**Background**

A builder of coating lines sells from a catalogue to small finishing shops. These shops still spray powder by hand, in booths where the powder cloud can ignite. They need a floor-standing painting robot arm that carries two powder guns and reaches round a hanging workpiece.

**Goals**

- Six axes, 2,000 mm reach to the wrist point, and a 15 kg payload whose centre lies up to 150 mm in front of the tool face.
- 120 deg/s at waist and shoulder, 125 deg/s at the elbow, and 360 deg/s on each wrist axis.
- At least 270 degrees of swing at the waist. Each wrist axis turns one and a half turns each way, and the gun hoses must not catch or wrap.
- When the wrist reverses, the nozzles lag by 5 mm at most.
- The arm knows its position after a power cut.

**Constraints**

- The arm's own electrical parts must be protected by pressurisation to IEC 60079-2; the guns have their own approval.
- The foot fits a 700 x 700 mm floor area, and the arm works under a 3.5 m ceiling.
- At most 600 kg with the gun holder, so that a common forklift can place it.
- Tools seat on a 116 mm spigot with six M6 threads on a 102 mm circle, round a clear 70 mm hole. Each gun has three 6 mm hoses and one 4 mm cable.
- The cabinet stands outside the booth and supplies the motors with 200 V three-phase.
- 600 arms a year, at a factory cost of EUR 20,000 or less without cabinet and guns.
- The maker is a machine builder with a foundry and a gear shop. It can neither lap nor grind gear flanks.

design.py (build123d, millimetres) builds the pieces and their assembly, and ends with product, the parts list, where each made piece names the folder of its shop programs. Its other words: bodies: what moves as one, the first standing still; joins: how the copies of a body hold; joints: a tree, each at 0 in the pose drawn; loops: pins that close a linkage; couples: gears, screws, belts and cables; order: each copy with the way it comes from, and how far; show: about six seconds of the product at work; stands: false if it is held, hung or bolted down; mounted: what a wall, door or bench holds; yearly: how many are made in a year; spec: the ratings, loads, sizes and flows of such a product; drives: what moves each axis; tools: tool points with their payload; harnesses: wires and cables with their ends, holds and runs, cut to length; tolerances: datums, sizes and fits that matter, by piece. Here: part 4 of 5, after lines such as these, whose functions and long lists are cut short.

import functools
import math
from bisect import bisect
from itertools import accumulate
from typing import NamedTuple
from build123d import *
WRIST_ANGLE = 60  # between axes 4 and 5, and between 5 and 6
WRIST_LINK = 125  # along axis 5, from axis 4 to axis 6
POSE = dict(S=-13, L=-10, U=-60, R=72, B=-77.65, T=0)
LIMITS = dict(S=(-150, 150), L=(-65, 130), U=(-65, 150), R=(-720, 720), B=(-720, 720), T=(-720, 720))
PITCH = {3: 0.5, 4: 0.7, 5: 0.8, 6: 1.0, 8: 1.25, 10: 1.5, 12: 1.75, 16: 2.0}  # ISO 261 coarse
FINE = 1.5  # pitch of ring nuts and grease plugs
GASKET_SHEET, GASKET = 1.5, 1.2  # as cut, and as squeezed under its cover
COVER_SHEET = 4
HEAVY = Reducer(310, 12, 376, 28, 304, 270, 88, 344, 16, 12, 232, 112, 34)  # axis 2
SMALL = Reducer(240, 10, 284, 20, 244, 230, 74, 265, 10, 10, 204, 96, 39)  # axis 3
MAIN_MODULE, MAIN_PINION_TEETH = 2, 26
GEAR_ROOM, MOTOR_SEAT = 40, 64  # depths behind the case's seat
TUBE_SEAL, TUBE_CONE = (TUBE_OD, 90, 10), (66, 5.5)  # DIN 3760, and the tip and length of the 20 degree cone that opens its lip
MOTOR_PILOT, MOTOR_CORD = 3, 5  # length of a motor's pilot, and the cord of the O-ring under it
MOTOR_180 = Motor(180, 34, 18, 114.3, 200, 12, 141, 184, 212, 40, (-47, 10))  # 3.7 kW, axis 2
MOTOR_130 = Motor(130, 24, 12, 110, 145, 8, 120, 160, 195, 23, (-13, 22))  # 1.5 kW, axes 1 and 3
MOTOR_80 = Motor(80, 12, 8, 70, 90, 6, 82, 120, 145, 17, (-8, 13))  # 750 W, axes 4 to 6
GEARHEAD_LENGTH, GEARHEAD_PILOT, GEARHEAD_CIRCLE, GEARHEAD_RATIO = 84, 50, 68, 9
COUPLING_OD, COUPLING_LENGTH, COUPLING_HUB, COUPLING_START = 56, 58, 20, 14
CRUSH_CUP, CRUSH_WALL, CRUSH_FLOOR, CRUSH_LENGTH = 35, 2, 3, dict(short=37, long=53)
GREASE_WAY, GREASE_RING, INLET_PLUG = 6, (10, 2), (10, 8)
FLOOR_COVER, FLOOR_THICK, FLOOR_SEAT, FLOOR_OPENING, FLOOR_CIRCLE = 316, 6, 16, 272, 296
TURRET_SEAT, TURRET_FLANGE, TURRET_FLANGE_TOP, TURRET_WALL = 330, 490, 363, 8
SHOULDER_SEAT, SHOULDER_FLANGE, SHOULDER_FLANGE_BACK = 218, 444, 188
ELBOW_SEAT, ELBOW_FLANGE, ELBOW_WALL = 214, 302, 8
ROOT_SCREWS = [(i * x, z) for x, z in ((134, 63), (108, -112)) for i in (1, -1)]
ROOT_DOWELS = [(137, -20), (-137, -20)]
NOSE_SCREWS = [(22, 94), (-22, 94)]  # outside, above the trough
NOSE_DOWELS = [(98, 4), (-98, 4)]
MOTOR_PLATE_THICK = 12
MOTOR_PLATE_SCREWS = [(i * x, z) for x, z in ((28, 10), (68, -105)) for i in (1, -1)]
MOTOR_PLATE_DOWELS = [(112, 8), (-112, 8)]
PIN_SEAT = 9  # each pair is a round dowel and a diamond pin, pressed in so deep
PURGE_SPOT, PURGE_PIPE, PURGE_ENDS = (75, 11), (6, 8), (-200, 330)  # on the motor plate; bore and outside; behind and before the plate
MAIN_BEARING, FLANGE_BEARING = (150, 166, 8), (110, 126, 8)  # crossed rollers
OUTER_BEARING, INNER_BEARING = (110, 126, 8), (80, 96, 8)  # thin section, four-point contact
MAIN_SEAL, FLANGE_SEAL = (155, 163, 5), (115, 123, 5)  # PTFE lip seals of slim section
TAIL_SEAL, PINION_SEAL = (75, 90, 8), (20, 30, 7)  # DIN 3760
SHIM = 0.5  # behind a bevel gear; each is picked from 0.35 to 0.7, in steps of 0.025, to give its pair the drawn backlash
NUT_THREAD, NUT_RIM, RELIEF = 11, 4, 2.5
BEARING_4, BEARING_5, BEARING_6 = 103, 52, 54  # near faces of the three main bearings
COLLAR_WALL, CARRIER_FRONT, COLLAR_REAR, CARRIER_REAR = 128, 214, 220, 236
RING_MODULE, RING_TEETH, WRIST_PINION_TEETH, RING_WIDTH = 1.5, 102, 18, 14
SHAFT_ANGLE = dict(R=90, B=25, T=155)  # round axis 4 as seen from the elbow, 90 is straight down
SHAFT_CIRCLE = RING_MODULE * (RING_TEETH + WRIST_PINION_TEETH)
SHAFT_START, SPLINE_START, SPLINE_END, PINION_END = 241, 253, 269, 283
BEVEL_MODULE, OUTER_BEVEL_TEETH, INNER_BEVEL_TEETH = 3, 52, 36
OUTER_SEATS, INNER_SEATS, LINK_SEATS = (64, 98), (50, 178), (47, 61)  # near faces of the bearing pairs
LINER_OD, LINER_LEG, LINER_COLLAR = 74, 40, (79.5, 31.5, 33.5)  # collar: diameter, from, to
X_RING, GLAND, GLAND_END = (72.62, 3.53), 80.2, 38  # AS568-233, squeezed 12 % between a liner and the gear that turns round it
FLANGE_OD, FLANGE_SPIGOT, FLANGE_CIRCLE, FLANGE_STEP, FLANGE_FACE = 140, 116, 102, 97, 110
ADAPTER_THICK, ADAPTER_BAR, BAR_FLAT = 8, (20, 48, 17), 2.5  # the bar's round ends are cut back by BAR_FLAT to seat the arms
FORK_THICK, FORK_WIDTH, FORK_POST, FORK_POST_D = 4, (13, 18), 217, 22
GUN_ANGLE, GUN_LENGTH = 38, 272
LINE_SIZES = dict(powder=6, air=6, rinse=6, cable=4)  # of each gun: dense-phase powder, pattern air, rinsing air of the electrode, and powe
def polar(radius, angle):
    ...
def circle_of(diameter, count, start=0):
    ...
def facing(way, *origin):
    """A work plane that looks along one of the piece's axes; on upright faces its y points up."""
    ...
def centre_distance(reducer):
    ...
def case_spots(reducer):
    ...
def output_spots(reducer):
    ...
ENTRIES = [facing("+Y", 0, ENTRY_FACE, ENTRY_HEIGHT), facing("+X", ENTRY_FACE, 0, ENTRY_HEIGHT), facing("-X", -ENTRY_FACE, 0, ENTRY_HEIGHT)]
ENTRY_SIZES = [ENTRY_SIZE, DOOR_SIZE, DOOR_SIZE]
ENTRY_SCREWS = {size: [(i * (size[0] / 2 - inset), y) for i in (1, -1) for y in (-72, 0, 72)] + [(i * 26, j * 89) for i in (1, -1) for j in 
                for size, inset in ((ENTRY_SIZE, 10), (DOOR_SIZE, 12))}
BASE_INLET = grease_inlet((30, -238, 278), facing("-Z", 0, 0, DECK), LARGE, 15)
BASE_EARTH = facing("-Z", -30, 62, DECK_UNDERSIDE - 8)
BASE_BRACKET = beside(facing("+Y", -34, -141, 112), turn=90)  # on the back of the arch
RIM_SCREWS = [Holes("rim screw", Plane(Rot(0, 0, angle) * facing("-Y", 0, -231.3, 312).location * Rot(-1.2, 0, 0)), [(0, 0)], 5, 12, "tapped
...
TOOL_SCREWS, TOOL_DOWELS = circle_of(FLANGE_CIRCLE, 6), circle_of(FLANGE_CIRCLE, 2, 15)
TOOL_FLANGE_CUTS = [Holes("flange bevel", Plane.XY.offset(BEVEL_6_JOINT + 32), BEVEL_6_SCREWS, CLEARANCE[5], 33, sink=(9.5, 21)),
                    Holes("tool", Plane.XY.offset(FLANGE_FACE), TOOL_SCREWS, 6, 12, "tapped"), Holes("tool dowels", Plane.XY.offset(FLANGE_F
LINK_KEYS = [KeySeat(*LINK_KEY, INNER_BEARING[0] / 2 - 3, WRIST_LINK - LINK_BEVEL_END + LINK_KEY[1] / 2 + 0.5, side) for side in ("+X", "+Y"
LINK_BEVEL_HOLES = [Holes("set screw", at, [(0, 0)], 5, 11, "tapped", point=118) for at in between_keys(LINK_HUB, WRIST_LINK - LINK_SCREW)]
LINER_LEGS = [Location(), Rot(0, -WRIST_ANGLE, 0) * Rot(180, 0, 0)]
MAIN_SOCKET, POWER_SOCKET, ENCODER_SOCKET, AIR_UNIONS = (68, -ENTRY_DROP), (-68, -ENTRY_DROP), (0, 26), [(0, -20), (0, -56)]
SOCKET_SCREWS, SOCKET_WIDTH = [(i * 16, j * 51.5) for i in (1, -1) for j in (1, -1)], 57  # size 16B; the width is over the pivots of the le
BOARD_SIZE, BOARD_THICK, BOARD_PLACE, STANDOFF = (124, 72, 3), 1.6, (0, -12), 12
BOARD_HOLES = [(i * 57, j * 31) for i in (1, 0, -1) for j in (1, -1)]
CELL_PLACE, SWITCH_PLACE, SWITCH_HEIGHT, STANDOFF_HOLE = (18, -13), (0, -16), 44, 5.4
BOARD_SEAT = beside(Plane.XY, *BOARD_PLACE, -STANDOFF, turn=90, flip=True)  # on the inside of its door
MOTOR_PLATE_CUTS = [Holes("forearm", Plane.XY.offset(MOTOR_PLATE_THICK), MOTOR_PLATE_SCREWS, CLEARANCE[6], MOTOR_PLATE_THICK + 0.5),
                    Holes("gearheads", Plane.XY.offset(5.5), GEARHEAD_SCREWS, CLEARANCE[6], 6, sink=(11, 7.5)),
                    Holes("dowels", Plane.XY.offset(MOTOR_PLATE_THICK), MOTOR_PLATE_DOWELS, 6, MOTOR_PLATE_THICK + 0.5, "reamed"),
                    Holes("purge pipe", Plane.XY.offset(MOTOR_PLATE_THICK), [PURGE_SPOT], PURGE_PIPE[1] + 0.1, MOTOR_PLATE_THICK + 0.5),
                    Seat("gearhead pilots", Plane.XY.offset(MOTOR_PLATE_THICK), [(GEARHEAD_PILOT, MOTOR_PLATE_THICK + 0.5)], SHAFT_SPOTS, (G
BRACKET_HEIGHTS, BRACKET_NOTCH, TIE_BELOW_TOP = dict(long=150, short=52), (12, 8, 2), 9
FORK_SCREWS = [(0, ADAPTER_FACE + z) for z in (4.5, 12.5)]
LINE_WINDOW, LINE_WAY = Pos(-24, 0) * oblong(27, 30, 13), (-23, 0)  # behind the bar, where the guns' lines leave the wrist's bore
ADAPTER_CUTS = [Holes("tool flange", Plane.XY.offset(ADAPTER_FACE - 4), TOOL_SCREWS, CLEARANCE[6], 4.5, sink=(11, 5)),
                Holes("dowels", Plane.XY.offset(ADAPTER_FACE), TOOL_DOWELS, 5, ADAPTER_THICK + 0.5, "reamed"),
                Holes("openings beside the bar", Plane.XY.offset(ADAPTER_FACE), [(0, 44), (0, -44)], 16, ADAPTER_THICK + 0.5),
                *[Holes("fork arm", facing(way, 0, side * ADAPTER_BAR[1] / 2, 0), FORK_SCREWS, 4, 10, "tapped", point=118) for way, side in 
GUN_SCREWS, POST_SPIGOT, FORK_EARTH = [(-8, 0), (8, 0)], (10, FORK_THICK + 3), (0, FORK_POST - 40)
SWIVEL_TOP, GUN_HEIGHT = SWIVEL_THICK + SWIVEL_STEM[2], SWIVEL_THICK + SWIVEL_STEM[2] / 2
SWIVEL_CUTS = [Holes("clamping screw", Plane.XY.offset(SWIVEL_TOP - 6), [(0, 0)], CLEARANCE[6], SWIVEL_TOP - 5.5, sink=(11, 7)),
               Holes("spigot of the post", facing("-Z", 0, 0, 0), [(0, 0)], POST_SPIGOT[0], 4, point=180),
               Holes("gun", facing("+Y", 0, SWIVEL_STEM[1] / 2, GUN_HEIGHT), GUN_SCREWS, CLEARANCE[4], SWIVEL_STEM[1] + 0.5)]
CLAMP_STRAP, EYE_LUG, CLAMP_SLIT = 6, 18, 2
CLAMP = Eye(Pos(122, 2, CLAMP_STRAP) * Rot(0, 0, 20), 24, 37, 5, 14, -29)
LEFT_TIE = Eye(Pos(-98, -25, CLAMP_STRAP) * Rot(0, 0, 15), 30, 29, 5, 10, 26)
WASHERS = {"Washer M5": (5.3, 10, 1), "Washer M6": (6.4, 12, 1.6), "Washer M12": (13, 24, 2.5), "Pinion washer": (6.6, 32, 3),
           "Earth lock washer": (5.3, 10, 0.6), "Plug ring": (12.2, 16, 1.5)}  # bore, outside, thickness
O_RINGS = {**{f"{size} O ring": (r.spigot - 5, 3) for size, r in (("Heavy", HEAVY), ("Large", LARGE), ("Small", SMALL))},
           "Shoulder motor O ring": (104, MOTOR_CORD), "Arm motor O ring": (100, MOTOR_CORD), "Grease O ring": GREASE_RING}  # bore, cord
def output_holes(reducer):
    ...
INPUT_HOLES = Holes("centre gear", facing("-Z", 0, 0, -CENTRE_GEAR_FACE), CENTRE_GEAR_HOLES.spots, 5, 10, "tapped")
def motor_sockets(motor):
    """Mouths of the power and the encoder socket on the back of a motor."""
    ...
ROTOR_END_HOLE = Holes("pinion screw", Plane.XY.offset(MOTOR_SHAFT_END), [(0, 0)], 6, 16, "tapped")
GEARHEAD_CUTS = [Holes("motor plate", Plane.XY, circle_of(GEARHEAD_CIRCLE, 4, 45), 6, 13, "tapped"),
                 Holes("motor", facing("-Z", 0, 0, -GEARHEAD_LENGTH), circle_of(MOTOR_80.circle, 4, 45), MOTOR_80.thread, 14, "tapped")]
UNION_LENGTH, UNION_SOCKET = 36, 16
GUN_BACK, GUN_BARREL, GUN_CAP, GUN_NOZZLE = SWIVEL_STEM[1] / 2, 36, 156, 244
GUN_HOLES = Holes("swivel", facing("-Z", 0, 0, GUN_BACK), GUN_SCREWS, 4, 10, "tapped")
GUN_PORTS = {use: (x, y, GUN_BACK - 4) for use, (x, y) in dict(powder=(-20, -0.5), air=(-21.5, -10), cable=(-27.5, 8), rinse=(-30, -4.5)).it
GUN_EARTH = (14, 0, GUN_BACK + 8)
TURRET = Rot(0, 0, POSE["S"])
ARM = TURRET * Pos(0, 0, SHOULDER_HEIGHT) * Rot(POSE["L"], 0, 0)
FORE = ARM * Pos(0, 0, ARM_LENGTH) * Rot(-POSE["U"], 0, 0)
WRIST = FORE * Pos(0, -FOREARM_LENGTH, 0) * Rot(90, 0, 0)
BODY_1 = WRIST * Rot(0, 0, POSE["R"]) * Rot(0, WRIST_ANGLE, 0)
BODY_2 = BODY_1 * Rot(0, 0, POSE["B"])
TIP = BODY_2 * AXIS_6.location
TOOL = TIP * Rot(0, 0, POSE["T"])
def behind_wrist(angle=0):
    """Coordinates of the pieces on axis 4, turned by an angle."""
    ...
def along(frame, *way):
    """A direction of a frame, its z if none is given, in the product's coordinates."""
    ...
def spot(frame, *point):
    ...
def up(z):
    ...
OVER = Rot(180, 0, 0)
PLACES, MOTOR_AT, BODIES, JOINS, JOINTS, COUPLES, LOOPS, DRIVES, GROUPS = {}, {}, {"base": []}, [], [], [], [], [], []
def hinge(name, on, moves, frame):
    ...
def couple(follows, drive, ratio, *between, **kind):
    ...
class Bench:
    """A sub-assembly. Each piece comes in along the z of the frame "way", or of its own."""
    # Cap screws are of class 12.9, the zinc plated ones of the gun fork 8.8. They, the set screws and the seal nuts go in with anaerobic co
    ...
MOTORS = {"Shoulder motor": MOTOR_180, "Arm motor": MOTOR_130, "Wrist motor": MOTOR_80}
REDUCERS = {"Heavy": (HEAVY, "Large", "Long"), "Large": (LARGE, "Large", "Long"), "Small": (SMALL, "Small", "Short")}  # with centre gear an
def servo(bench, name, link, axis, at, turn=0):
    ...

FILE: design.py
def main_drive(bench, axis, housing, link, output_link, at, output_at, size, motor_name, **rating):
    """Seal, reducer and motor of one of axes 1 to 3 go into their housing.
    rating: the motor's torque times the ratio at 80 % efficiency, or the reducer's where that is less."""
    (r, wheel, tube), m = REDUCERS[size], MOTORS[motor_name]
    gear_link, rotor_link, motor_at = f"{axis} input", f"{axis} rotor", at * Pos(centre_distance(r), 0, -MOTOR_SEAT)
    reducer = Bench(f"reducer {axis}")
    case, output, shaft = reducer.unit(f"{size} reducer", {"case": (link, at), "output": (output_link, output_at), "input": (gear_link, at)}, at)
    reducer.put(f"{size} O ring", link, at * up(-r.spigot_length / 2), at * OVER, 40)
    gear = reducer.put(f"{wheel} centre gear", gear_link, at, at * OVER, 40)
    reducer.screws(5, 16, gear_link, at * CENTRE_GEAR_HOLES.at.location, CENTRE_GEAR_HOLES.spots)
    reducer.put(f"{tube} cable tube", output_link, output_at, press=output)

    motor = Bench(f"motor {axis}")
    stator, rotor, *_ = servo(motor, motor_name, link, axis, motor_at, 180 / MAIN_PINION_TEETH)
    pinion = motor.put("Motor pinion", rotor_link, motor_at * Rot(0, 0, 180 / MAIN_PINION_TEETH), travel=40)
    motor.screws(6, 16, rotor_link, motor.washers("Pinion washer", rotor_link, motor_at * up(PINION_FLOOR)))

    bench.put("Tube seal", link, at * up(-GEAR_ROOM - TUBE_SEAL[2]), travel=80, press=housing)
    bench.mount(reducer, at, 110)
    bench.screws(r.case_thread, 35 if r is SMALL else 45, link, at * up(r.flange_length), case_spots(r), 110)
    bench.put(f"{motor_name} O ring", link, motor_at * up(MOTOR_PILOT + 0.4 * MOTOR_CORD), at * OVER, 520)
    bench.mount(motor, at * OVER, 520)
    bench.screws(m.thread, 30 if m is MOTOR_180 else 25, link, motor_at * up(-m.flange) * OVER, circle_of(m.circle, 4, 45), 500)
    hinge(gear_link, link, gear_link, at)
    hinge(rotor_link, link, rotor_link, motor_at)
    couple(gear_link, axis, r.ratio, shaft, output, unit=True)
    couple(rotor_link, gear_link, -r.teeth / MAIN_PINION_TEETH, pinion, gear)
    DRIVES.append({"joint": axis, "by": [stator, rotor], "brake": True, **rating})


hinge("S", "base", "turret", up(TURRET_SEAT - 50))
hinge("L", "turret", "lower arm", TURRET * AXIS_2.location * up(50))
hinge("U", "lower arm", "forearm", FORE * AXIS_3.location * up(50) * OVER)
hinge("R", "forearm", "wrist 1", WRIST * up(-BEARING_4 - 4))
hinge("B", "wrist 1", "wrist 2", BODY_1 * up(BEVEL_5_JOINT))
hinge("T", "wrist 2", "flange", TIP * up(BEVEL_6_JOINT))

# ---------------------------------------------------------------- the hand: axes 5 and 6
LINK_AT, GEAR_5_AT = BODY_2 * Rot(0, 0, POSE["T"] + 180 / INNER_BEVEL_TEETH), BODY_2 * Rot(0, 0, BEVEL_5_TURN)


def sealed_nut(bench, kind, link, at):
    nut = Bench(f"seal nut on the {link}")
    label = nut.put(f"{kind} seal nut", link, at)
    nut.put(f"{kind} seal", link, at * up(NUT_THREAD + NUT_RIM) * OVER, at, 20, press=label)
    bench.mount(nut, at * OVER)


def sealed_liner(bench, link, at, way):
    liner = Bench(f"liner in the {link}")
    halves = [liner.put("Liner half", link, at * leg, travel=30) for leg in LINER_LEGS]
    JOINS.append([*halves, "weld"])
    for leg in LINER_LEGS:
        liner.put("X ring", link, at * leg * up((LINER_COLLAR[2] + GLAND_END) / 2), travel=70)
    bench.mount(liner, way, 100)


flange = Bench("flange")
flange.put("Tool flange", "flange", TOOL)
flange.put("Flange seal track", "flange", TOOL * up(BEARING_6 + FLANGE_BEARING[2]), TIP * OVER, 40, press="Tool flange-1")
sealed_nut(flange, "Flange", "wrist 2", TIP * up(BEARING_6 + FLANGE_BEARING[2]))
flange.bearing("Flange bearing", TIP * up(BEARING_6), TIP * OVER, ["flange"], ["wrist 2"])
flange.put("Outer shim", "flange", TOOL * up(BEARING_6 - SHIM), TIP * OVER, 40)
last_gear = Bench("flange bevel")
last_gear.dowels("flange", TOOL, FLANGE_BEVEL_DOWELS, last_gear.put("Flange bevel", "flange", TOOL))
flange.mount(last_gear, TIP * OVER, 40)
flange.screws(5, 40, "flange", TOOL * TOOL_FLANGE_CUTS[0].at.location, BEVEL_6_SCREWS, 70)

bevel = Bench("bevel gear 5")  # its bearings are pressed in while it lies on the anvil
bevel.dowels("wrist 2", GEAR_5_AT, BEVEL_5_DOWELS, bevel.put("Bevel gear 5", "wrist 2", GEAR_5_AT))
bevel.bearing("Inner bearing", BODY_2 * up(LINK_SEATS[0]), BODY_2 * OVER, ["link", "Middle link-1"], ["wrist 2", "Bevel gear 5-1"])
bevel.put("Link spacer", "link", BODY_2 * up(LINK_SEATS[0] + INNER_BEARING[2]))
bevel.bearing("Inner bearing", BODY_2 * up(LINK_SEATS[1]), BODY_2, ["link", "Middle link-1"], ["wrist 2", "Bevel gear 5-1"])

middle = Bench("middle link")
middle.put("Middle link", "link", LINK_AT)
middle.mount(bevel, BODY_2)
for seat in LINK_KEYS:
    middle.put("Link key", "link", LINK_AT * seat.at.location, travel=50)
middle.put("Link bevel", "link", LINK_AT * up(WRIST_LINK) * OVER, BODY_2, press="Middle link-1")
for hole in LINK_BEVEL_HOLES:
    middle.put("Cone screw", "link", LINK_AT * up(WRIST_LINK) * OVER * hole.at.location * up(-0.1), travel=50)
sealed_liner(middle, "wrist 2", BODY_2 * up(WRIST_LINK) * Rot(0, 0, 180) * Rot(0, WRIST_ANGLE, 0), BODY_2)

hand = Bench("hand")
hand.put("Wrist body 2", "wrist 2", BODY_2)
hand.put("Main seal track", "wrist 2", BODY_2 * up(BEARING_5 + MAIN_BEARING[2]), BODY_1 * OVER, 40, press="Wrist body 2-1")
sealed_nut(hand, "Main", "wrist 1", BODY_1 * up(BEARING_5 + MAIN_BEARING[2]))
hand.bearing("Main bearing", BODY_1 * up(BEARING_5), BODY_1 * OVER, ["wrist 2"], ["wrist 1"])
hand.mount(middle, BODY_1 * OVER)
hand.screws(5, 20, "wrist 2", BODY_2 * BEVEL_5_HOLES.at.location, BEVEL_5_HOLES.spots, 50)
hand.mount(flange, TIP)
hand.put("Wrist plug", "wrist 2", BODY_2 * WRIST_PORT.location, travel=30)

# ---------------------------------------------------------------- the wrist: three sleeves on axis 4, each with its ring gear and pinion
BACK = behind_wrist()
RING_ANGLE = dict(R=POSE["R"], B=POSE["R"] + POSE["B"], T=POSE["R"] + POSE["B"] + POSE["T"])
RING_AT = {axis: behind_wrist(angle) for axis, angle in RING_ANGLE.items()}
PINION_AT = {axis: BACK * Pos(*polar(SHAFT_CIRCLE / 2, angle)) * Rot(0, 0, angle + 180 + (180 + (RING_ANGLE[axis] + angle) * RING_TEETH) / WRIST_PINION_TEETH)
             for axis, angle in SHAFT_ANGLE.items()}
NUMBER = dict(R=4, B=5, T=6)

carrier = Bench("pinion carrier")
carrier.put("Pinion carrier", "forearm", BACK)
for axis, at in PINION_AT.items():
    seat, name = BACK * CARTRIDGE_AT[axis], f"Wrist pinion {NUMBER[axis]}"
    pinion, cartridge = Bench(f"pinion {axis}"), Bench(f"cartridge {axis}")
    pinion.put(name, f"{axis} shaft", at)
    pinion.bearing("Pinion bearing", at * up(PINION_SHOULDER), BACK, [f"{axis} shaft", f"{name}-1"], ["forearm"])
    cartridge.put("Needle bearing", "forearm", at * up(CARTRIDGE_NOSE), WRIST, 20, press=cartridge.put("Pinion cartridge", "forearm", seat))
    cartridge.mount(pinion, BACK, 100)
    carrier.put("Arm dowel", "forearm", seat * Pos(*CARTRIDGE_PIVOT, CARRIER_FRONT - 6), WRIST, 20, press="Pinion carrier-1")
    carrier.mount(cartridge, WRIST, 70)
carrier.screws(8, 30, "forearm", BACK * up(CARRIER_REAR - CARTRIDGE_SINKS.depth), CARTRIDGE_SINKS.spots, 60)  # they can be eased from behind, to set the meshes in the closed wrist

sleeve = Bench("sleeve 5")
sleeve.put("Bevel sleeve 5", "B sleeve", RING_AT["B"])
sleeve.bearing("Inner bearing", BACK * up(INNER_SEATS[0]), WRIST, ["T sleeve"], ["B sleeve", "Bevel sleeve 5-1"])
sleeve.put("Bearing spacer 6", "T sleeve", BACK * up(INNER_SEATS[0] + INNER_BEARING[2]))
sleeve.bearing("Inner bearing", BACK * up(INNER_SEATS[1]), BACK, ["T sleeve"], ["B sleeve", "Bevel sleeve 5-1"])

connector = Bench("connector")
connector.put("Wrist connector", "wrist 1", RING_AT["R"])
connector.put("Main seal track", "wrist 1", BACK * up(BEARING_4) * OVER, BACK, 40, press="Wrist connector-1")
connector.bearing("Outer bearing", BACK * up(OUTER_SEATS[0]), WRIST, ["B sleeve"], ["wrist 1", "Wrist connector-1"])
connector.put("Bearing spacer 5", "B sleeve", BACK * up(OUTER_SEATS[0] + OUTER_BEARING[2]))
connector.bearing("Outer bearing", BACK * up(OUTER_SEATS[1]), BACK, ["B sleeve"], ["wrist 1", "Wrist connector-1"])

wrist = Bench("wrist")
wrist.put("Bevel sleeve 6", "T sleeve", RING_AT["T"])
wrist.put("Inner shim", "T sleeve", BACK * up(INNER_SEATS[0] - SHIM))
wrist.mount(sleeve, BACK)
wrist.put("Outer shim", "B sleeve", BACK * up(OUTER_SEATS[0] - SHIM))
wrist.mount(connector, BACK)
wrist.put("Gear spacer", "B sleeve", BACK * up(OUTER_PAIR_END))
for axis, seats in (("B", SLEEVE_5_KEYS), ("T", SLEEVE_6_KEYS)):
    for seat in seats:
        wrist.put("Ring key", f"{axis} sleeve", RING_AT[axis] * seat.at.location, travel=70)
sealed_liner(wrist, "wrist 1", BODY_1, WRIST)
wrist.put("Wrist body 1", "wrist 1", BODY_1, WRIST)
wrist.screws(5, 16, "wrist 1", RING_AT["R"] * CONNECTOR_CUTS[0].at.location, BODY_1_SCREWS, 180)
sealed_nut(wrist, "Main", "forearm", BACK * up(BEARING_4) * OVER)
wrist.bearing("Main bearing", BACK * up(BEARING_4), BACK, ["wrist 1"], ["forearm"])
wrist.put("Ring gear 4", "wrist 1", RING_AT["R"])
wrist.screws(4, 50, "wrist 1", RING_AT["R"] * RING_4_HOLES.at.location, RING_4_SCREWS, 140)
for axis, holes in (("B", LOCK_NUT_5_HOLES), ("T", LOCK_NUT_6_HOLES)):  # each nut is tightened while it stands free
    wrist.put(f"Ring gear {NUMBER[axis]}", f"{axis} ring", RING_AT[axis])
    wrist.put(f"Lock nut {NUMBER[axis]}", f"{axis} sleeve", RING_AT[axis] * up(HUB_END[axis]))
    wrist.put("Set screw", f"{axis} sleeve", RING_AT[axis] * Pos(*holes[0].spots[0], HUB_END[axis] + 8))
wrist.put("Wrist collar", "forearm", BACK)
wrist.put("Wrist plug", "forearm", BACK * COLLAR_PORT.at.location * up(-1), travel=30)
wrist.mount(carrier, BACK)
wrist.screws(5, 20, "forearm", BACK * CARRIER_HOLES.at.location, CARRIER_SCREWS, 70)
wrist.put("Tail seal", "forearm", BACK * up(TAIL_END) * OVER, BACK, 60, press="Pinion carrier-1")
for at in PINION_AT.values():
    wrist.put("Pinion seal", "forearm", at * up(CARRIER_REAR - 1) * OVER, BACK, 60, press="Pinion carrier-1")
wrist.mount(hand, BODY_1)

hinge("link", "wrist 2", "link", BODY_1 * up(LINK_SEATS[1]))
for axis, runs_in, seat in (("B", "wrist 1", SLEEVE_5_KEYS[0]), ("T", "B sleeve", SLEEVE_6_KEYS[0])):
    hinge(f"{axis} sleeve", runs_in, f"{axis} sleeve", WRIST * up(-OUTER_SEATS[0]))
    hinge(f"{axis} ring", "forearm", f"{axis} ring", WRIST * up(-seat.middle))
    LOOPS.append({"between": [f"{axis} ring", f"{axis} sleeve"], "at": spot(RING_AT[axis] * seat.at.location, 0, 0, 2.5), "axis": along(WRIST)})
couple("B sleeve", "B", 1, "Bevel sleeve 5-1", "Bevel gear 5-1")
couple("link", "T", 1, "Link bevel-1", "Flange bevel-1")
couple("T sleeve", "link", 1, "Bevel sleeve 6-1", "Middle link-1")

# ---------------------------------------------------------------- the forearm with the three wrist drives
PLATE_AT = FORE * ELBOW_ROOT.location * up(-MOTOR_PLATE_THICK)
GEARHEAD_AT = {axis: PLATE_AT * Pos(*place) for axis, place in zip(SHAFT_ANGLE, SHAFT_SPOTS)}
COUPLING_AT = {axis: at * up(GEARHEAD_FACE - COUPLING_START) * OVER for axis, at in PINION_AT.items()}
WRIST_RATING = dict(R={}, B={"with": "R"}, T={"with": "B"})  # motor 6 turns with R as well as with B

drives = Bench("wrist drives")
drives.put("Motor plate", "forearm", PLATE_AT)
for axis, at in GEARHEAD_AT.items():
    shaft, spin, motor_at = f"{axis} shaft", f"{axis} rotor", at * up(-GEARHEAD_LENGTH)
    parts = {"case": ("forearm", at), "output": (shaft, PINION_AT[axis] * up(GEARHEAD_FACE) * OVER), "input": (spin, at)}
    _, output, hub = drives.unit("Gearhead", parts, BACK, 60)
    drives.screws(6, 16, "forearm", at * MOTOR_PLATE_CUTS[1].at.location, GEARHEAD_CUTS[0].spots, 50)
    stator, rotor, *_ = servo(drives, "Wrist motor", "forearm", axis, motor_at)
    drives.screws(6, 20, "forearm", motor_at * up(-MOTOR_80.flange) * OVER, GEARHEAD_CUTS[1].spots, 180)
    JOINS.append([drives.put("Gearhead coupling hub", shaft, COUPLING_AT[axis], travel=40), output, "clamp"])
    drives.put("Coupling spider", shaft, COUPLING_AT[axis] * up(COUPLING_HUB), travel=40)
    hinge(shaft, "forearm", shaft, PINION_AT[axis] * up(PINION_SHOULDER) * OVER)
    hinge(spin, "forearm", spin, motor_at)
    couple(shaft, "R" if axis == "R" else f"{axis} ring", -RING_TEETH / WRIST_PINION_TEETH, f"Wrist pinion {NUMBER[axis]}-1", f"Ring gear {NUMBER[axis]}-1")
    couple(spin, shaft, GEARHEAD_RATIO, hub, output, unit=True)
    DRIVES.append({"joint": axis, "by": [stator, rotor], "rated": 100, "peak": 280, "speed": 360, "brake": True, **WRIST_RATING[axis]})
PURGE_AT = PLATE_AT * Pos(*PURGE_SPOT)
UNION_AT = PURGE_AT * up(PURGE_ENDS[0] + UNION_SOCKET) * OVER
JOINS.append([drives.put("Purge pipe", "forearm", PURGE_AT), "Motor plate-1", "glue"])
JOINS.append([drives.put("Purge union", "forearm", UNION_AT, travel=80), "Purge pipe-1", "crimp"])  # its nut swages an olive onto the pipe

forearm = Bench("forearm")
forearm.put("Forearm", "forearm", FORE)
for face, spots in ((FOREARM_NOSE, NOSE_DOWELS), (FOREARM_ROOT, ROOT_DOWELS), (FOREARM_ROOT, MOTOR_PLATE_DOWELS)):
    for name, (x, y) in zip(("Arm dowel", "Diamond pin"), spots):
        forearm.put(name, "forearm", FORE * face.location * Pos(x, y, -PIN_SEAT), travel=20, press="Forearm-1")
forearm.mount(wrist, WRIST, 60)  # onto the empty forearm, which then stands nose down
forearm.screws(8, 30, "forearm", FORE * NOSE_HOLES.at.location, NOSE_SCREWS, 60)
forearm.screws(6, 70, "forearm", BACK * COLLAR_SCALLOPS.at.location, [(x, -y) for x, y in TIE_SCREWS])

for axis, at in PINION_AT.items():  # each shaft goes in alone through the open root, and is turned by hand until its spline drops home
    shaft = Bench(f"drive shaft {axis}")
    tube = shaft.put("Drive shaft", f"{axis} shaft", at * up(SHAFT_START))
    JOINS.append([shaft.put("Shaft coupling hub", f"{axis} shaft", COUPLING_AT[axis] * up(COUPLING_LENGTH) * OVER, BACK, 40), tube, "clamp"])
    forearm.mount(shaft, BACK, 400)
forearm.mount(drives, BACK, 400)  # the spiders plug into the jaws, which turn freely with the wrist until they do
forearm.screws(6, 20, "forearm", PLATE_AT * OVER, [(x, -y) for x, y in MOTOR_PLATE_SCREWS], 280)

# ---------------------------------------------------------------- upper arm, lower arm and turret
upper_arm = Bench("upper arm")
upper_arm.put("Elbow housing", "forearm", FORE)
upper_arm.bracket("Long", "forearm", FORE * ELBOW_BRACKET.location, 330)
main_drive(upper_arm, "U", "Elbow housing-1", "forearm", "lower arm", FORE * AXIS_3.location, ARM * arm_end(ELBOW_SEAT, True).location,
           "Small", "Arm motor", rated=820, peak=2400, speed=125)
upper_arm.mount(forearm, WRIST, 280)
upper_arm.screws(10, 35, "forearm", FORE * ROOT_HOLES.at.location, ROOT_SCREWS)
for port in ELBOW_PORTS:
    upper_arm.plug("forearm", FORE * port.location, 30)

lower_arm = Bench("lower arm")
lower_arm.put("Lower arm", "lower arm", ARM)
for holes in ARM_INLETS:
    lower_arm.inlet("lower arm", ARM, holes)
lower_arm.earth("lower arm", ARM * ARM_EARTH.location, 130)

turret = Bench("turret")
turret.put("Turret", "turret", TURRET)
turret.bracket("Long", "turret", TURRET * TURRET_BRACKET.location, 470)
for kind, holes in (("short", STOP_1_HOLES), ("long", STOP_2_HOLES)):
    for seat in (TURRET * hole.at.location for hole in holes):
        cup = turret.put(f"{kind.capitalize()} crush cup", "turret", seat, travel=120)
        turret.screws(6, 12, "turret", seat * up(CRUSH_FLOOR), travel=120)
        turret.put("Cup head", "turret", seat * up(CRUSH_LENGTH[kind]), travel=80, press=cup)
main_drive(turret, "S", "Turret-1", "turret", "base", TURRET * AXIS_1.location, up(TURRET_SEAT) * OVER, "Large", "Arm motor", rated=860, peak=2500, speed=120)
main_drive(turret, "L", "Turret-1", "turret", "lower arm", TURRET * AXIS_2.location, ARM * arm_end(SHOULDER_SEAT, False).location,
           "Heavy", "Shoulder motor", rated=2450, peak=5700, speed=120)
for port in TURRET_PORTS:
    turret.plug("turret", TURRET * port.location, 70)

# ---------------------------------------------------------------- floor cover, doors, entry plate and gun fork
FLOOR_AT, ENTRY_AT = up(FLOOR_SEAT - GASKET - FLOOR_THICK), ENTRIES[0].location * up(GASKET)
SWITCH_DOOR, BATTERY_DOOR = (face.location * up(GASKET) for face in ENTRIES[1:])
BOARD_AT, SWITCH_AT, PANEL = BATTERY_DOOR * BOARD_SEAT.location, SWITCH_DOOR * Pos(*SWITCH_PLACE) * OVER, ENTRY_AT * up(COVER_SHEET)
GUNS = [TOOL * Pos(0, side * (ADAPTER_BAR[1] / 2 + FORK_THICK + GUN_HEIGHT), FORK_POST) * Rot(0, GUN_ANGLE, 0) for side in (1, -1)]
SWIVELS = [gun * facing(way, 0, 0, 0).location * up(-GUN_HEIGHT) for gun, way in zip(GUNS, ("+Y", "-Y"))]
FORK_SIDES = [TOOL * facing(way, 0, 0, 0).location * up(ADAPTER_BAR[1] / 2 + FORK_THICK) for way in ("+Y", "-Y")]

switch_door = Bench("switch door")
switch_door.put("Switch door", "base", SWITCH_DOOR)
switch_door.put("Pressure switch", "base", SWITCH_AT, travel=30)

battery_door = Bench("battery door")
battery_door.put("Battery door", "base", BATTERY_DOOR)
for x, y in BOARD_HOLES:
    battery_door.put("Standoff", "base", BOARD_AT * Pos(x, y, -STANDOFF), BATTERY_DOOR, 30, press="Battery door-1")
battery_door.put("Battery board", "base", BOARD_AT, travel=40)
battery_door.screws(3, 6, "base", BOARD_AT * up(BOARD_THICK), BOARD_HOLES, 40)

entry = Bench("entry plate")
entry.put("Entry plate", "base", ENTRY_AT)
for name, place in (("Main power socket", MAIN_SOCKET), ("Power socket", POWER_SOCKET)):
    entry.put(name, "base", PANEL * Pos(*place), travel=50)
    entry.screws(4, 8, "base", PANEL * Pos(*place, 4), SOCKET_SCREWS, 50)
entry.put("Encoder socket", "base", PANEL * Pos(*ENCODER_SOCKET), travel=60)
for place in AIR_UNIONS:
    entry.put("Air union", "base", PANEL * Pos(*place), travel=60)

fork = Bench("gun fork")
JOINS.append([fork.put("Tool adapter", "flange", TOOL), fork.put("Line grommet", "flange", TOOL * up(FLANGE_FACE), travel=40), "glue"])
for side, outward in zip((1, -1), FORK_SIDES):
    fork.put("Fork arm", "flange", TOOL * facing("-Y", 0, side * (ADAPTER_BAR[1] + FORK_THICK) / 2 + FORK_THICK / 2, 0).location, outward, 60)
    fork.screws(4, 12, "flange", outward, FORK_SCREWS, 60, "Bright screw")
    if side > 0:
        fork.put("Fork post", "flange", TOOL * facing("-Y", 0, ADAPTER_BAR[1] / 2, FORK_POST).location, travel=100)

# ---------------------------------------------------------------- the line
robot = Bench("robot")
robot.put("Base", "base", Location())
robot.earth("base", BASE_EARTH.location, 240)
robot.bracket("Long", "base", BASE_BRACKET.location, [[0, 40, 0], [0, 0, -160]])
robot.inlet("base", Location(), BASE_INLET)
robot.mount(turret, TURRET, 120)
robot.screws(12, 40, "base", DECK_BOLTS.at.location, DECK_BOLTS.spots, 280)
robot.put("Floor gasket", "base", up(FLOOR_SEAT) * OVER, travel=30)
robot.put("Floor cover", "base", FLOOR_AT, OVER, 30)  # it stays on from here: the harness is laid, and later changed, through the doors
robot.screws(6, 16, "base", FLOOR_AT * OVER, circle_of(FLOOR_CIRCLE, 10))
robot.mount(lower_arm, TURRET * AXIS_2.location, 120)
robot.screws(12, 50, "lower arm", robot.washers("Washer M12", "lower arm", ARM * ARM_FLOORS[0][0].location, output_spots(HEAVY), 140), output_spots(HEAVY), 140)
robot.mount(upper_arm, FORE * AXIS_3.location * OVER, 100)
robot.screws(12, 40, "lower arm", robot.washers("Washer M12", "lower arm", ARM * ARM_FLOORS[1][0].location, output_spots(SMALL), 140), output_spots(SMALL), 140)
for seat in ARM_BRACKETS:
    robot.bracket("Short", "lower arm", ARM * seat.location, 130)
for door, face, size in zip((entry, switch_door, battery_door), ENTRIES, ENTRY_SIZES):
    robot.put("Entry gasket" if door is entry else "Door gasket", "base", face.location, travel=60)
    robot.mount(door, face.location, 70)
    robot.screws(6, 16, "base", face.location * up(GASKET + COVER_SHEET), ENTRY_SCREWS[size])
for face in LIDS:
    robot.cover("Arm cover", "Arm gasket", "lower arm", ARM * face.location, LID_SCREWS)
robot.cover("Inner cover", "Inner gasket", "lower arm", ARM * INNER_LID_AT.location, INNER_LID_SCREWS, 12)
for name, link, at, spots in (("Turret", "turret", TURRET * TURRET_SEAM.location, TURRET_COVER_SCREWS), ("Elbow", "forearm", FORE * ELBOW_SEAM.location, ELBOW_COVER_SCREWS)):
    robot.put(f"{name} gasket", link, at, travel=200)
    robot.put(f"{name} cover", link, at, travel=200)
    robot.screws(6, 16, link, at * up(COVER_SEAT), spots, 160)
for hole in RIM_SCREWS:
    robot.screws(5, 8, "base", hole.at.location)
for name, place in zip(("Tool dowel", "Tool diamond pin"), TOOL_DOWELS):
    robot.put(name, "flange", TOOL * Plane((*place, FLANGE_FACE - PIN_SEAT), place, (0, 0, 1)).location, travel=20, press="Tool flange-1")
robot.mount(fork, TOOL, 30)
robot.screws(6, 12, "flange", TOOL * ADAPTER_CUTS[0].at.location, TOOL_SCREWS, 160, "Bright screw")
for name, gun_at, swivel, outward in zip(("upper gun", "lower gun"), GUNS, SWIVELS, FORK_SIDES):
    gun = Bench(name)
    gun.unit("Gun", {part: ("flange", gun_at) for part in ("body", "barrel", "cap", "nozzle")}, gun_at)
    gun.put("Gun swivel", "flange", swivel, gun_at * OVER, 30)
    gun.screws(4, 30, "flange", gun_at * OVER * up(GUN_BACK), GUN_SCREWS, name="Bright screw")
    robot.mount(gun, outward, 80)
    robot.screws(6, 40, "flange", swivel * SWIVEL_CUTS[0].at.location, name="Bright screw")
    robot.earth("flange", outward * Pos(*FORK_EARTH), 30)
CLAMP_AT = FORE * FOREARM_PADS[2].at.location
robot.put("Clamp strap", "forearm", CLAMP_AT, travel=60)
robot.screws(6, 20, "forearm", robot.washers("Washer M6", "forearm", CLAMP_AT * up(CLAMP_STRAP), STRAP_SCREWS), STRAP_SCREWS)
clamp = Bench("hose clamp")
INSERT_AT = CLAMP_AT * CLAMP.place * CLAMP.at.location
JOINS.append([clamp.put("Hose clamp", "forearm", CLAMP_AT * CLAMP.place), clamp.put("Clamp insert", "forearm", INSERT_AT, travel=30), "clamp"])
robot.mount(clamp, CLAMP_AT, 60)
robot.put("Hose tie", "forearm", CLAMP_AT * LEFT_TIE.place, travel=60)
for eye in (CLAMP, LEFT_TIE):
    robot.screws(5, 25, "forearm", robot.washers("Washer M5", "forearm", CLAMP_AT * eye.place * Pos(0, eye.screw, EYE_LUG)))


# ================================================================ wiring
# Rails, all from the controller's cabinet, whose stop circuit and purge module cut the amplifiers and let the brakes fall:
#   200 V three-phase from six amplifiers (each limits its current and trips on overload; the cabinet holds the breaker), rated and at peak torque:
#     L 23 and 48 A in 6 mm2, on 70 A contacts of the main power socket and a 70 A plug
#     S and U 9 and 26 A in 1.5 mm2, on its 40 A contacts and 28 A plugs
#     R, B and T 4.4 and 13 A in 0.75 mm2, on 16 A contacts of the power socket and 14 A plugs
#   24 V from six brake outputs, power socket to each brake: 1 A on S, L and U, 0.3 A on R, B and T
#   5 V 0.5 A from the encoder inputs, encoder socket to J7 of the battery board, fused at 1.5 A, and on from J1 to J6
#   screens (FG): a drain wire from each encoder's case to the battery board, whose screws ground it, and on through the encoder socket
#   pressure switch: through the encoder socket to the purge module
#   earth: one wire to each motor, which earths its casting, and one each to the earth screws of the base and the lower arm; the third core
#     of each gun cable goes on to the fork and the flange; the wrist bodies drain through their conductive seals
#   22 V 0.3 A from the gun controllers to each gun's cascade, outside the arm
# Purge air goes from one union by hose and pipe to the nose of the forearm, and back past the motors and through the hollow axes to the other union.
# The flow switch and the exhaust valve that holds the pressure follow that union, in the purge unit beside the robot.
# In each hollow axis the wires lie loose in a braid. Their ties are closed at the middle of the joint's range, so that the stretch on the axis
# twists by 355 degrees a metre at most, which the 5 mm encoder cables bear, and which shears the polyurethane hose by 2.5 %.
def encoder_nets(axis):
    return ["+5V", "GND", f"{axis}_BAT", "GND", f"{axis}_PS", f"{axis}_NPS", "FG"]


SWITCH_PINS = {"PURGE_1": 1, "PURGE_2": 4}  # the make contact on an M8 plug, IEC 60947-5-2
MOTOR_PINS = {MOTOR_130: (1, 2, 6, 3, 4, 5)}  # U, V, W, earth and brake where they don't lie in a row: the third contact of an M23 power plug is its earth
SIGNAL_NETS = ["+5V_IN", "GND"] * 2 + [net for axis in reversed(LIMITS) for net in encoder_nets(axis)[4:6]] + ["FG"]
CORE_COLOURS = ["red", "black", "orange", "white", "blue", "violet", "green", "yellow", "grey", "pink", "brown"]
SERVOS = {  # copy, place, size, mm2 and amps of the phases, mm2 and amps of the brake
    "S": ("Arm motor encoder-2", MOTOR_AT["S"], MOTOR_130, (1.5, 9), (0.75, 1)),
    "L": ("Shoulder motor encoder-1", MOTOR_AT["L"], MOTOR_180, (6, 23), (0.75, 1)),
    "U": ("Arm motor encoder-1", MOTOR_AT["U"], MOTOR_130, (1.5, 9), (0.75, 1)),
    **{axis: (f"Wrist motor encoder-{k + 1}", MOTOR_AT[axis], MOTOR_80, (0.75, 4.4), (0.5, 0.3)) for k, axis in enumerate("RBT")}}


def screened_cores(nets, amps):
    return [[net, str(pin), str(pin), *(("screen", 0) if net == "FG" else (CORE_COLOURS[(pin - 1) % len(CORE_COLOURS)], amps))] for pin, net in enumerate(nets, 1)]


def end(on, by, frame, *point, **more):
    """An end whose wires leave along the frame's -z."""
    return {"on": on, "by": by, "at": spot(frame, *point), "out": along(frame * OVER), "row": along(frame, 1, 0, 0), **more}


def tie(kind, copy, place, way):
    name = f"{kind.capitalize()} tie bracket"
    return {"tie": f"{name}-{copy}", "at": spot(PLACES[name][copy - 1], *place, BRACKET_HEIGHTS[kind] - TIE_BELOW_TOP), "along": way}


def earth_ring(copy, way):
    at = PLACES["Earth lock washer"][copy - 1] * up(WASHERS["Earth lock washer"][2])
    return {"on": f"Earth lock washer-{copy}", "by": "ring M5", "at": spot(at), "out": way, "row": along(at)}


def led(frame, *points):
    return [spot(frame, *point) for point in points]


ENDS = {"main power": end("Entry plate-1", "heavy-duty 13", PANEL, *MAIN_SOCKET, -16, drawn="Main power socket-1", amps=40, row=[0, 0, 1]),
        "power": end("Entry plate-1", "heavy-duty 41", PANEL, *POWER_SOCKET, -16, drawn="Power socket-1", amps=16, row=[0, 0, 1]),
        "signals": end("Entry plate-1", "M23 19", PANEL, *ENCODER_SOCKET, -16, drawn="Encoder socket-1"),
        "arm earth": earth_ring(1, along(ARM)), "earth": earth_ring(2, [0, 1, 0]),
        "air in": end("Air union-1", "fitting", PANEL, *AIR_UNIONS[0], -20),
        "air out": end("Purge union-1", "fitting", UNION_AT * up(UNION_LENGTH) * OVER),
        "switch": end("Pressure switch-1", "M8 4", SWITCH_AT * up(SWITCH_HEIGHT) * OVER),
        "J7": {"board": "Battery board-1", "ref": "J7"}}
WIRES, ENCODER_CABLES = [["PE", "main power.13", "earth.1", "6 mm2 green-yellow PTFE flex"], ["PE", "power.41", "arm earth.1", "1.5 mm2 green-yellow PTFE flex"]], []
FREE_PINS = {"main power": iter(range(1, 13)), "power": iter(range(1, 41))}
for k, (axis, (copy, at, motor, phase, brake)) in enumerate(SERVOS.items()):
    for use, by, socket in zip(("motor", "encoder"), (f"M{motor.socket} 6", "Micro-Fit 2x4"), motor_sockets(motor)):
        ENDS[f"{axis} {use}"] = end(copy, by, at, *socket, keyed="marker sleeve with the axis letter")
    ENDS[f"J{k + 1}"] = {"board": "Battery board-1", "ref": f"J{k + 1}", "keyed": "marker sleeve with the axis letter"}
    feed = "power" if motor is MOTOR_80 else "main power"
    leads = [(f"{axis}_U", feed, "red", *phase), (f"{axis}_V", feed, "white", *phase), (f"{axis}_W", feed, "black", *phase), ("PE", feed, "green-yellow", phase[0], 0),
             (f"{axis}_BRAKE+", "power", "brown", *brake), (f"{axis}_BRAKE-", "power", "blue", *brake)]
    WIRES += [[net, f"{socket}.{next(FREE_PINS[socket])}", f"{axis} motor.{pin}", f"{mm2} mm2 {colour} PTFE flex 600 V", amps]
              for pin, (net, socket, colour, mm2, amps) in zip(MOTOR_PINS.get(motor, range(1, 7)), leads)]
    ENCODER_CABLES.append({"kind": "6x0.14 screened robot cable, twisted pairs", "d": 5, "from": f"J{k + 1}", "to": f"{axis} encoder", "cores": screened_cores(encoder_nets(axis), 0.1)})
ENDS["L motor"].update(exit=[0, 0, -1], row=along(TURRET, 0, 1, 0))  # an angled plug

BRANCHES = {"S": ("turret", 265, 260, led(TURRET, (-50, 10, 630), (-90, 50, 660))), "L": ("turret", 215, 265, led(TURRET, (-65, -15, 615))),
            "U": ("housing", 220, 220, led(FORE, (-80, 0, 10), (-105, 50, 20))), "R": ("housing", 195, 235, led(FORE, (-70, -25, -10))),
            "B": ("housing", 245, 270, led(FORE, (-60, -30, 20))), "T": ("housing", 135, 190, led(FORE, (-70, -20, 0)))}
MOTOR_RUNS = [run for axis, (hold, power, signals, way) in BRANCHES.items()
              for run in ({"via": [hold, power, *way, f"{axis} motor"], "cover": "sleeve"}, [hold, signals, *way, f"{axis} encoder"])]

ARM_HARNESS = {
    "name": "Arm harness", "after": "Short tie bracket-4",
    "ends": {name: e for name, e in ENDS.items() if name not in ("signals", "switch", "J7")},
    "holds": {"base": tie("long", 3, (0, 34), [0, 0, 1]), "turret": tie("long", 2, (0, 35), [0, 0, 1]),
              "shoulder": tie("short", 1, (0, 31), along(ARM)), "elbow": tie("short", 2, (0, 31), along(ARM)), "housing": tie("long", 1, (0, 31), along(FORE, -1, 0, 0))},
    "runs": [*[{"via": via, "cover": "braid"} for via in (
        ["main power", 355, [-55, 165, 110], [-15, 65, 45], "base"], ["power", 355, [60, 165, 110], [20, 65, 48], "base"],
        ["base", 440, [0, 0, 270], [0, 0, 390], "turret"],
        ["turret", 540, *led(TURRET, (60, -6, 596), (160, 0, 600)), *led(ARM, (310, 0, 0), (368, 0, 40)), "shoulder"],
        ["shoulder", 760, *led(ARM, (360, 0, 260), (335, 0, 500), (340, 0, 760)), "elbow"],
        ["elbow", 470, *led(ARM, (342, 0, 960), (284, 0, 1000)), *led(FORE, (140, 0, 0)), "housing"])],
        ["main power", 235, [-70, 160, 165], "earth"], ["air in", 325, [0, 170, 130], [0, 80, 65], "base"],
        *[[f"J{k + 1}", length, [-140, 30, 110 + 12 * k], [-70, 30, 50 + 3 * k], "base"] for k, length in enumerate((335, 340, 345, 355, 380, 400))],
        ["shoulder", 130, *led(ARM, (350, 14, 205)), "arm earth"],
        ["housing", 395, *led(FORE, (-70, 10, 25), (-50, 25, 75), (40, -14, 60)), "air out"], *MOTOR_RUNS],
    "wires": WIRES,
    "cables": [*ENCODER_CABLES, {"kind": "PU hose 8x5", "d": 8, "from": "air in", "to": "air out"}]}

SIGNAL_LEAD = {  # both branches are long enough to lay their doors aside
    "name": "Signal lead", "after": "Short tie bracket-4", "ends": {name: ENDS[name] for name in ("J7", "signals", "switch")},
    "runs": [["signals", 470, [-15, 120, 175], [-80, 10, 150], [-140, -30, 115], "J7"],
             {"via": ["signals", 445, [20, 130, 175], [65, 20, 135], [110, -15, 135], "switch"], "cover": "twisted"}],
    "cables": [{"kind": "16x0.14 screened cable, twisted pairs", "d": 7, "from": "J7", "to": "signals", "cores": screened_cores(SIGNAL_NETS, 0.3)}],
    "wires": [[net, f"switch.{pin}", f"signals.{len(SIGNAL_NETS) + k}", "AWG24 blue", 0.02] for k, (net, pin) in enumerate(SWITCH_PINS.items(), 1)]}

GUN_EARTHS = [{
    "name": f"Gun earth {k}", "ends": {"gun": end(f"Gun body-{k}", "lead", at * Pos(*GUN_EARTH) * Rot(0, -90, 0)), "fork": earth_ring(2 + k, along(TOOL, 1, 0, 0))},
    "runs": [["gun", 65, "fork"]], "wires": [["PE", "gun.1", "fork.1", "1.5 mm2 green-yellow flex"]]} for k, at in enumerate(GUNS, 1)]

# No loop outside the wrist follows its two turns each way. So the lines come back from their loop at the left, drop into the forearm's trough and go through
# the hollow wrist, where their way keeps its length. They slide in both eyes, so that their whole length takes up the twist and the loop feeds the elbow
OVER_ELBOW = led(ARM, (465, 12, 732), (475, -40, 728), (490, -90, 645), (495, -150, 500), (445, -240, 370), (360, -325, 330), (275, -400, 372))
THROUGH_EYES = [point for eye in (CLAMP, LEFT_TIE) for point in led(CLAMP_AT * eye.place * eye.at.location, (0, 0, 25), (0, 0, -25))]
LEFT_LOOP = led(FORE, (-190, -795, 65), (-245, -840, -40), (-225, -810, -135), (-165, -720, -105), (-140, -685, 0), (-105, -680, 70), (-50, -680, 80), (-5, -690, 40))
THROUGH_WRIST = [*led(FORE, (5, -745, 5)), *led(WRIST, (0, 0, -200), (0, 0, -35)), *led(BODY_1, (0, 0, 35), (0, 0, WRIST_LINK - 35)), *led(TOOL, (-5, 0, 35))]
LINE_KINDS = dict(powder={"kind": "grey powder hose 6x4"}, air={"kind": "grey PU hose 6x4"}, rinse={"kind": "white PU hose 6x4"}, cable={"kind": "3x0.25 black robot cable", "amps": 0.3})
LINE_TAILS = dict(powder=142, air=142, rinse=150, cable=128)
GROMMET_AT = TOOL * Pos(*LINE_WAY, FLANGE_FACE + ADAPTER_THICK / 2)
GUN_LINES = {
    "name": "Gun lines",
    "ends": {"feed": {"by": "open", "body": "turret", "at": spot(TURRET, 160, 325, 125), "out": along(TURRET, 1, 0, 0)},
             **{f"{use} {k}": end(f"Gun body-{k}", "M8 3" if use == "cable" else "fitting", at, *port) for k, at in enumerate(GUNS, 1) for use, port in GUN_PORTS.items()}},
    "holds": {"lower": tie("short", 3, (0, 34), along(ARM)), "upper": tie("short", 4, (0, 34), along(ARM)),
              "grommet": {"by": "Line grommet-1", "at": spot(GROMMET_AT), "along": along(GROMMET_AT)}},
    "runs": [{"via": ["feed", 1000, *led(TURRET, (300, 345, 165), (385, 320, 330), (450, 225, 540)), "lower"], "cover": "conduit 22"},
             {"via": ["lower", 383, "upper"], "cover": "conduit 22"},
             ["upper", 2570, *OVER_ELBOW, *THROUGH_EYES, *LEFT_LOOP, *THROUGH_WRIST, "grommet"],
             *[["grommet", length, f"{use} {k}"] for k in (1, 2) for use, length in LINE_TAILS.items()]],
    "cables": [{**kind, "d": LINE_SIZES[use], "from": "feed", "to": f"{use} {k}"} for k in (1, 2) for use, kind in LINE_KINDS.items()]}
HARNESSES = [ARM_HARNESS, SIGNAL_LEAD, GUN_LINES, *GUN_EARTHS]

# ================================================================ parts list
BLUE, GREY, BLACK = "#0d4fa8 paint", "#8c877a paint", "blackened steel"
IRON, CAST_ALU, ALU, SHEET, GEAR_STEEL, STEEL = "ductile iron", "aluminium A356", "aluminium 6061-T6", "mild steel S235", "alloy steel 42CrMo4", "steel C45"


def made(material, finish, *names, **more):
    return {name: {"folder": name.lower().replace(" ", "_"), "material": material, "finish": finish, **more} for name in names}


def bought(sold_as, material, finish, grams, **more):
    """grams: the mass of each of its parts, by name."""
    return {name: {"bought": sold_as, "material": material, "finish": finish, "grams": mass, **more} for name, mass in grams.items()}


def thread(d, pitch, start, end, male=True, at=Location()):
    return [{"male": male, "d": d, "pitch": pitch, "from": spot(at, 0, 0, start), "to": spot(at, 0, 0, end)}]


def tapped(*patterns):
    return [t for h in patterns for x, y in h.spots for t in thread(h.d, h.pitch, 0, -h.depth, False, h.at.location * Pos(x, y))]


def rings(name, sold_as, grams):
    return bought(sold_as, "bearing steel 100Cr6", "steel", {f"{name} inner ring": 0.6 * grams, f"{name} outer ring": 0.4 * grams})

def motor_parts(name, rating, grams):
    shares = {"stator": 0.56, "rotor": 0.22, "brake": 0.18, "encoder": 0.04}
    return bought(f"AC servo motor 200 V {rating} with oil seal, 24 V brake and absolute encoder", "steel", "black paint", {f"{name} {part}": share * grams for part, share in shares.items()})


def seal_part(name, size, grams):
    return bought("rotary shaft seal {} x {} x {}, type A, FKM".format(*size), "rubber FKM", "black rubber", {name: grams})


def slim_seal_part(name, size, grams):
    return bought("PTFE lip seal {} x {} x {} with dust lip, carbon filled and conductive, in a steel case".format(*size), "PTFE", "black plastic", {name: grams})


PIECES = {
    **made(IRON, BLUE, "Base", "Turret"),
    **made(CAST_ALU, BLUE, "Turret cover", "Lower arm", "Elbow housing", "Elbow cover", "Forearm"),
    **made(CAST_ALU, GREY, "Wrist body 1", "Wrist body 2", "Wrist collar"),
    **made(ALU, BLUE, "Pinion carrier"),
    **made(ALU, GREY, "Wrist connector", "Main seal nut"),
    **made(GEAR_STEEL, "steel", "Motor pinion", "Large centre gear", "Small centre gear", "Ring gear 4", "Ring gear 5", "Ring gear 6", "Wrist pinion 4", "Wrist pinion 5",
           "Wrist pinion 6", "Bevel sleeve 5", "Bevel sleeve 6", "Bevel gear 5", "Middle link", "Link bevel", "Flange bevel"),
    **made(STEEL, "steel", "Long cable tube", "Short cable tube", "Bearing spacer 5", "Bearing spacer 6", "Gear spacer", "Lock nut 5", "Lock nut 6"),
    **made(STEEL, BLACK, "Drive shaft"),
    **made("stainless steel 303", "stainless steel", "Tool flange", "Flange seal nut"),
    **made("stainless steel 420", "stainless steel", "Main seal track", "Flange seal track"),
    **made("stainless spring steel 301", "stainless steel", "Outer shim", "Inner shim"),
    **made(SHEET, BLUE, "Arm cover", "Inner cover", "Battery door", "Switch door", "Entry plate", "Floor cover"),
    **made("structural steel S355", "zinc steel", "Long tie bracket", "Short tie bracket", "Clamp strap"),
    **made("rubber NBR", "black rubber", "Arm gasket", "Inner gasket", "Entry gasket", "Floor gasket", "Turret gasket", "Elbow gasket"),
    **made(ALU, "aluminium", "Motor plate", "Tool adapter", "Fork post", "Gun swivel", "Pinion cartridge", "Purge pipe"),
    **made("stainless steel 304", "stainless steel", "Fork arm"),
    **made("acetal (POM)", "white plastic", "Liner half", "Clamp insert"),
    **made("PA12", "white plastic", "Hose clamp", "Hose tie"),
    **made("FR4", "green plastic", "Battery board"),
    **made(STEEL, "steel", "Link spacer"),
    **made(SHEET, BLACK, "Short crush cup", "Long crush cup"),
    **made("rubber NBR", "black rubber", "Door gasket", "Line grommet"),
    **bought("hollow cycloidal reducer 2450 N m, ratio 34, with main bearing and seal", "steel", BLACK,
             {"Heavy reducer case": 21300, "Heavy reducer output": 32500, "Heavy reducer input": 2400}),
    **bought("hollow cycloidal reducer 1960 N m, ratio 35, with main bearing and seal", "steel", BLACK,
             {"Large reducer case": 18500, "Large reducer output": 27000, "Large reducer input": 2400}),
    **bought("hollow cycloidal reducer 1170 N m, ratio 39, with main bearing and seal", "steel", BLACK,
             {"Small reducer case": 7400, "Small reducer output": 16000, "Small reducer input": 2400}),
    **bought("planetary gearbox 80, ratio 9, backlash 3 arcmin, with keyed shafts", "steel", "steel", {"Gearhead case": 1400, "Gearhead output": 560, "Gearhead input": 140}),
    **motor_parts("Shoulder motor", "3.7 kW 23.5 N m 23 A, to 3000 rpm, short keyed shaft 24 x 37,", 21000),
    **motor_parts("Arm motor", "1.5 kW 7.2 N m, to 3100 rpm, short keyed shaft 24 x 37,", 9000),
    **motor_parts("Wrist motor", "750 W 2.4 N m, to 3100 rpm,", 3000),
    **rings("Main bearing", "crossed roller bearing 150 x 166 x 8", 200),
    **rings("Flange bearing", "crossed roller bearing 110 x 126 x 8", 150),
    **rings("Outer bearing", "thin section bearing 110 x 126 x 8, four-point", 140),
    **rings("Inner bearing", "thin section bearing 80 x 96 x 8, four-point", 100),
    **rings("Pinion bearing", "double row angular contact ball bearing 3804, 20 x 32 x 10", 25),
    **bought("drawn cup needle bearing HK1010, 10 x 14 x 10", "bearing steel 100Cr6", "steel", {"Needle bearing": 4}),
    **seal_part("Tube seal", TUBE_SEAL, 35), **seal_part("Tail seal", TAIL_SEAL, 22), **seal_part("Pinion seal", PINION_SEAL, 6),
    **slim_seal_part("Main seal", MAIN_SEAL, 22), **slim_seal_part("Flange seal", FLANGE_SEAL, 16),
    **bought("X-ring AS568-233, {} x {}, FKM".format(*X_RING), "rubber FKM", "black rubber", {"X ring": 4.5}),
    **bought("clamp hub of a backlash-free jaw coupling 56, bore 16 with keyway", "aluminium", "aluminium", {"Gearhead coupling hub": 145}),
    **bought("clamp hub of a backlash-free jaw coupling 56, bore 25", "aluminium", "aluminium", {"Shaft coupling hub": 130}),
    **bought("spider of a backlash-free jaw coupling 56, polyurethane 98 Shore A, 60 N m", "TPU", "red plastic", {"Coupling spider": 25}),
    **{name: {"bought": "ORING {}x{}".format(*size)} for name, size in O_RINGS.items()},
    "Arm dowel": {"bought": "ISO2338 6x16"}, "Tool dowel": {"bought": "ISO2338 5x16"},
    **bought("diamond locating dowel pin 6 x 16, hardened, with press-fit shank", "steel", "steel", {"Diamond pin": 3}),
    **bought("diamond locating dowel pin 5 x 16, hardened, with press-fit shank", "steel", "steel", {"Tool diamond pin": 2}),
    "Wrist plug": {"bought": "ISO4026 M8x8"}, "Set screw": {"bought": "ISO4026 M4x8"},
    **bought("parallel key DIN6885 A 5 x 5 x 20", STEEL, "steel", {"Ring key": 3.7}),
    **bought("parallel key DIN6885 A 5 x 5 x 14", STEEL, "steel", {"Link key": 2.5}),
    **bought("set screw with cone point ISO4027 M5x10", "steel", BLACK, {"Cone screw": 1.2}, threads=thread(5, PITCH[5], 0, -8)),
    **bought("shaft end washer 6.6 x 32 x 3", STEEL, BLACK, {"Pinion washer": 18}),
    **bought("screw plug DIN908 M12x1.5", "steel", BLUE, {"Grease plug": 14}, threads=thread(12, FINE, 0, -12)),
    **bought("flat sealing ring DIN 7603 12 x 16 x 1.5, copper, for M12", "copper", "copper", {"Plug ring": 1.1}),
    **bought("taper screw plug DIN906 M10x1, steel, hexagon socket 5", "steel", BLUE, {"Inlet plug": 3.9}, threads=thread(INLET_PLUG[0], 1, 0, -INLET_PLUG[1])),
    **bought("ribbed buffer plug for round tube 35 x 2, polyurethane", "TPU", "black rubber", {"Cup head": 6}),
    **bought("self-clinching standoff M3 x 16, blind thread", "steel", "zinc steel", {"Standoff": 2.5}, threads=thread(3, PITCH[3], STANDOFF, STANDOFF - 7, False)),
    **bought("heavy-duty connector 16B, bulkhead housing with gasket, 40 pins and earth, 500 V 16 A", "aluminium", "grey paint", {"Power socket": 210}),
    **bought("heavy-duty connector 16B, bulkhead housing with gasket, modules of 4 pins 70 A and 8 pins 40 A, and earth, 690 V", "aluminium", "grey paint", {"Main power socket": 240}),
    **bought("M23 panel socket, 19 pins", "brass", "chrome", {"Encoder socket": 70}, threads=thread(20, FINE, 0, -7)),
    **bought("differential pressure switch 0.5 to 5 kPa, M10 x 1, with M8 socket", "brass", "brass", {"Pressure switch": 120}, threads=thread(10, 1, 0, -7)),
    **bought("straight compression union for 8 mm tube", "brass", "chrome", {"Purge union": 28}),
    **bought("serrated lock washer DIN6798 A 5.3", "spring steel", "zinc steel", {"Earth lock washer": 0.3}),
    **{f"Washer M{d}": {"bought": f"ISO7089 M{d}", "finish": BLACK} for d in (5, 6, 12)},
    "Earth screw": {"bought": "ISO4762 M5x8", "finish": "zinc steel"},
    **bought("push-in bulkhead union for 8 mm tube", "brass", "chrome", {"Air union": 35}, threads=thread(16, 1, 0, -7)),
    **{name: part for finish, grams in (("black plastic", {"Gun body": 150}), ("#d08a2c plastic", {"Gun barrel": 340}), ("#2e2b28 plastic", {"Gun cap": 90}),
                                        ("white plastic", {"Gun nozzle": 15}))
       for name, part in bought("automatic powder spray gun with 100 kV cascade", "acetal (POM)", finish, grams).items()},
    **{name: {"bought": name.replace("Screw", "ISO4762"), "finish": BLACK} for name in PLACES if name.startswith("Screw")},
    **{name: {"bought": name.replace("Bright screw", "ISO4762"), "finish": "zinc steel"} for name in PLACES if name.startswith("Bright screw")},
}
NUT_5, NUT_6 = MAIN_BEARING[1] + 4, FLANGE_BEARING[1] + 4
THREADS = {
    **{f"{size} reducer output": tapped(output_holes(reducer)) for size, (reducer, *_) in REDUCERS.items()},
    **{f"{size} reducer input": tapped(INPUT_HOLES) for size in REDUCERS},
    "Shoulder motor rotor": tapped(ROTOR_END_HOLE), "Arm motor rotor": tapped(ROTOR_END_HOLE),
    "Gearhead case": tapped(*GEARHEAD_CUTS), "Gun body": tapped(GUN_HOLES),
    "Main seal nut": thread(NUT_5, FINE, 0, NUT_THREAD - RELIEF), "Flange seal nut": thread(NUT_6, FINE, 0, NUT_THREAD - RELIEF),
    "Wrist collar": thread(NUT_5, FINE, COLLAR_FRONT, COLLAR[1][1], False), "Wrist body 1": thread(NUT_5, FINE, BODY_1_FRONT, BODY_1_BORE[1][1], False),
    "Wrist body 2": thread(NUT_6, FINE, BODY_2_FRONT, BODY_2_BORE[1][1], False, AXIS_6.location),
    "Bevel sleeve 5": thread(THREAD_5, FINE, INNER_PAIR_END, HUB_END["B"] + 2), "Lock nut 5": thread(THREAD_5, FINE, 0, LOCK_NUT_WIDTH, False),
    "Bevel sleeve 6": thread(THREAD_6, FINE, HUB_END["T"] + LOCK_NUT_WIDTH, HUB_END["T"] + 2), "Lock nut 6": thread(THREAD_6, FINE, 0, LOCK_NUT_WIDTH, False),
}
DOWEL_POSITION = 0.02  # of the pairs of round dowels that carry the wrist's torque; each pair is reamed in one set-up


def doweled(pair):
    """The datums are the joint face and the first hole."""
    holes = [pair.at.location * Pos(*place) for place in pair.spots]
    return {"general": "ISO 2768-mK", "datums": [spot(holes[0], 0, 4, 0), spot(holes[0], 0, 0, -3)],
            "features": [{"at": spot(hole, 0, 0, -3), "position": DOWEL_POSITION} for hole in holes]}


TOLERANCES = {"Wrist body 2": doweled(BODY_2_CUTS[1]), "Bevel gear 5": doweled(BEVEL_5_DOWELS), "Flange bevel": doweled(FLANGE_BEVEL_DOWELS), "Tool flange": doweled(FLANGE_DOWELS)}


def copies(name, piece):
    return [place * piece for place in PLACES[name]]


if __name__ == "__main__":
    assembly = Compound(children=[
        *copies("Base", make_base()),  # Base
        *copies("Turret", make_turret()),  # Turret
        *copies("Turret cover", make_turret_cover()),  # Turret cover
        *copies("Lower arm", make_lower_arm()),  # Lower arm
        *copies("Elbow housing", make_elbow_housing()),  # Elbow housing
        *copies("Elbow cover", make_elbow_cover()),  # Elbow cover
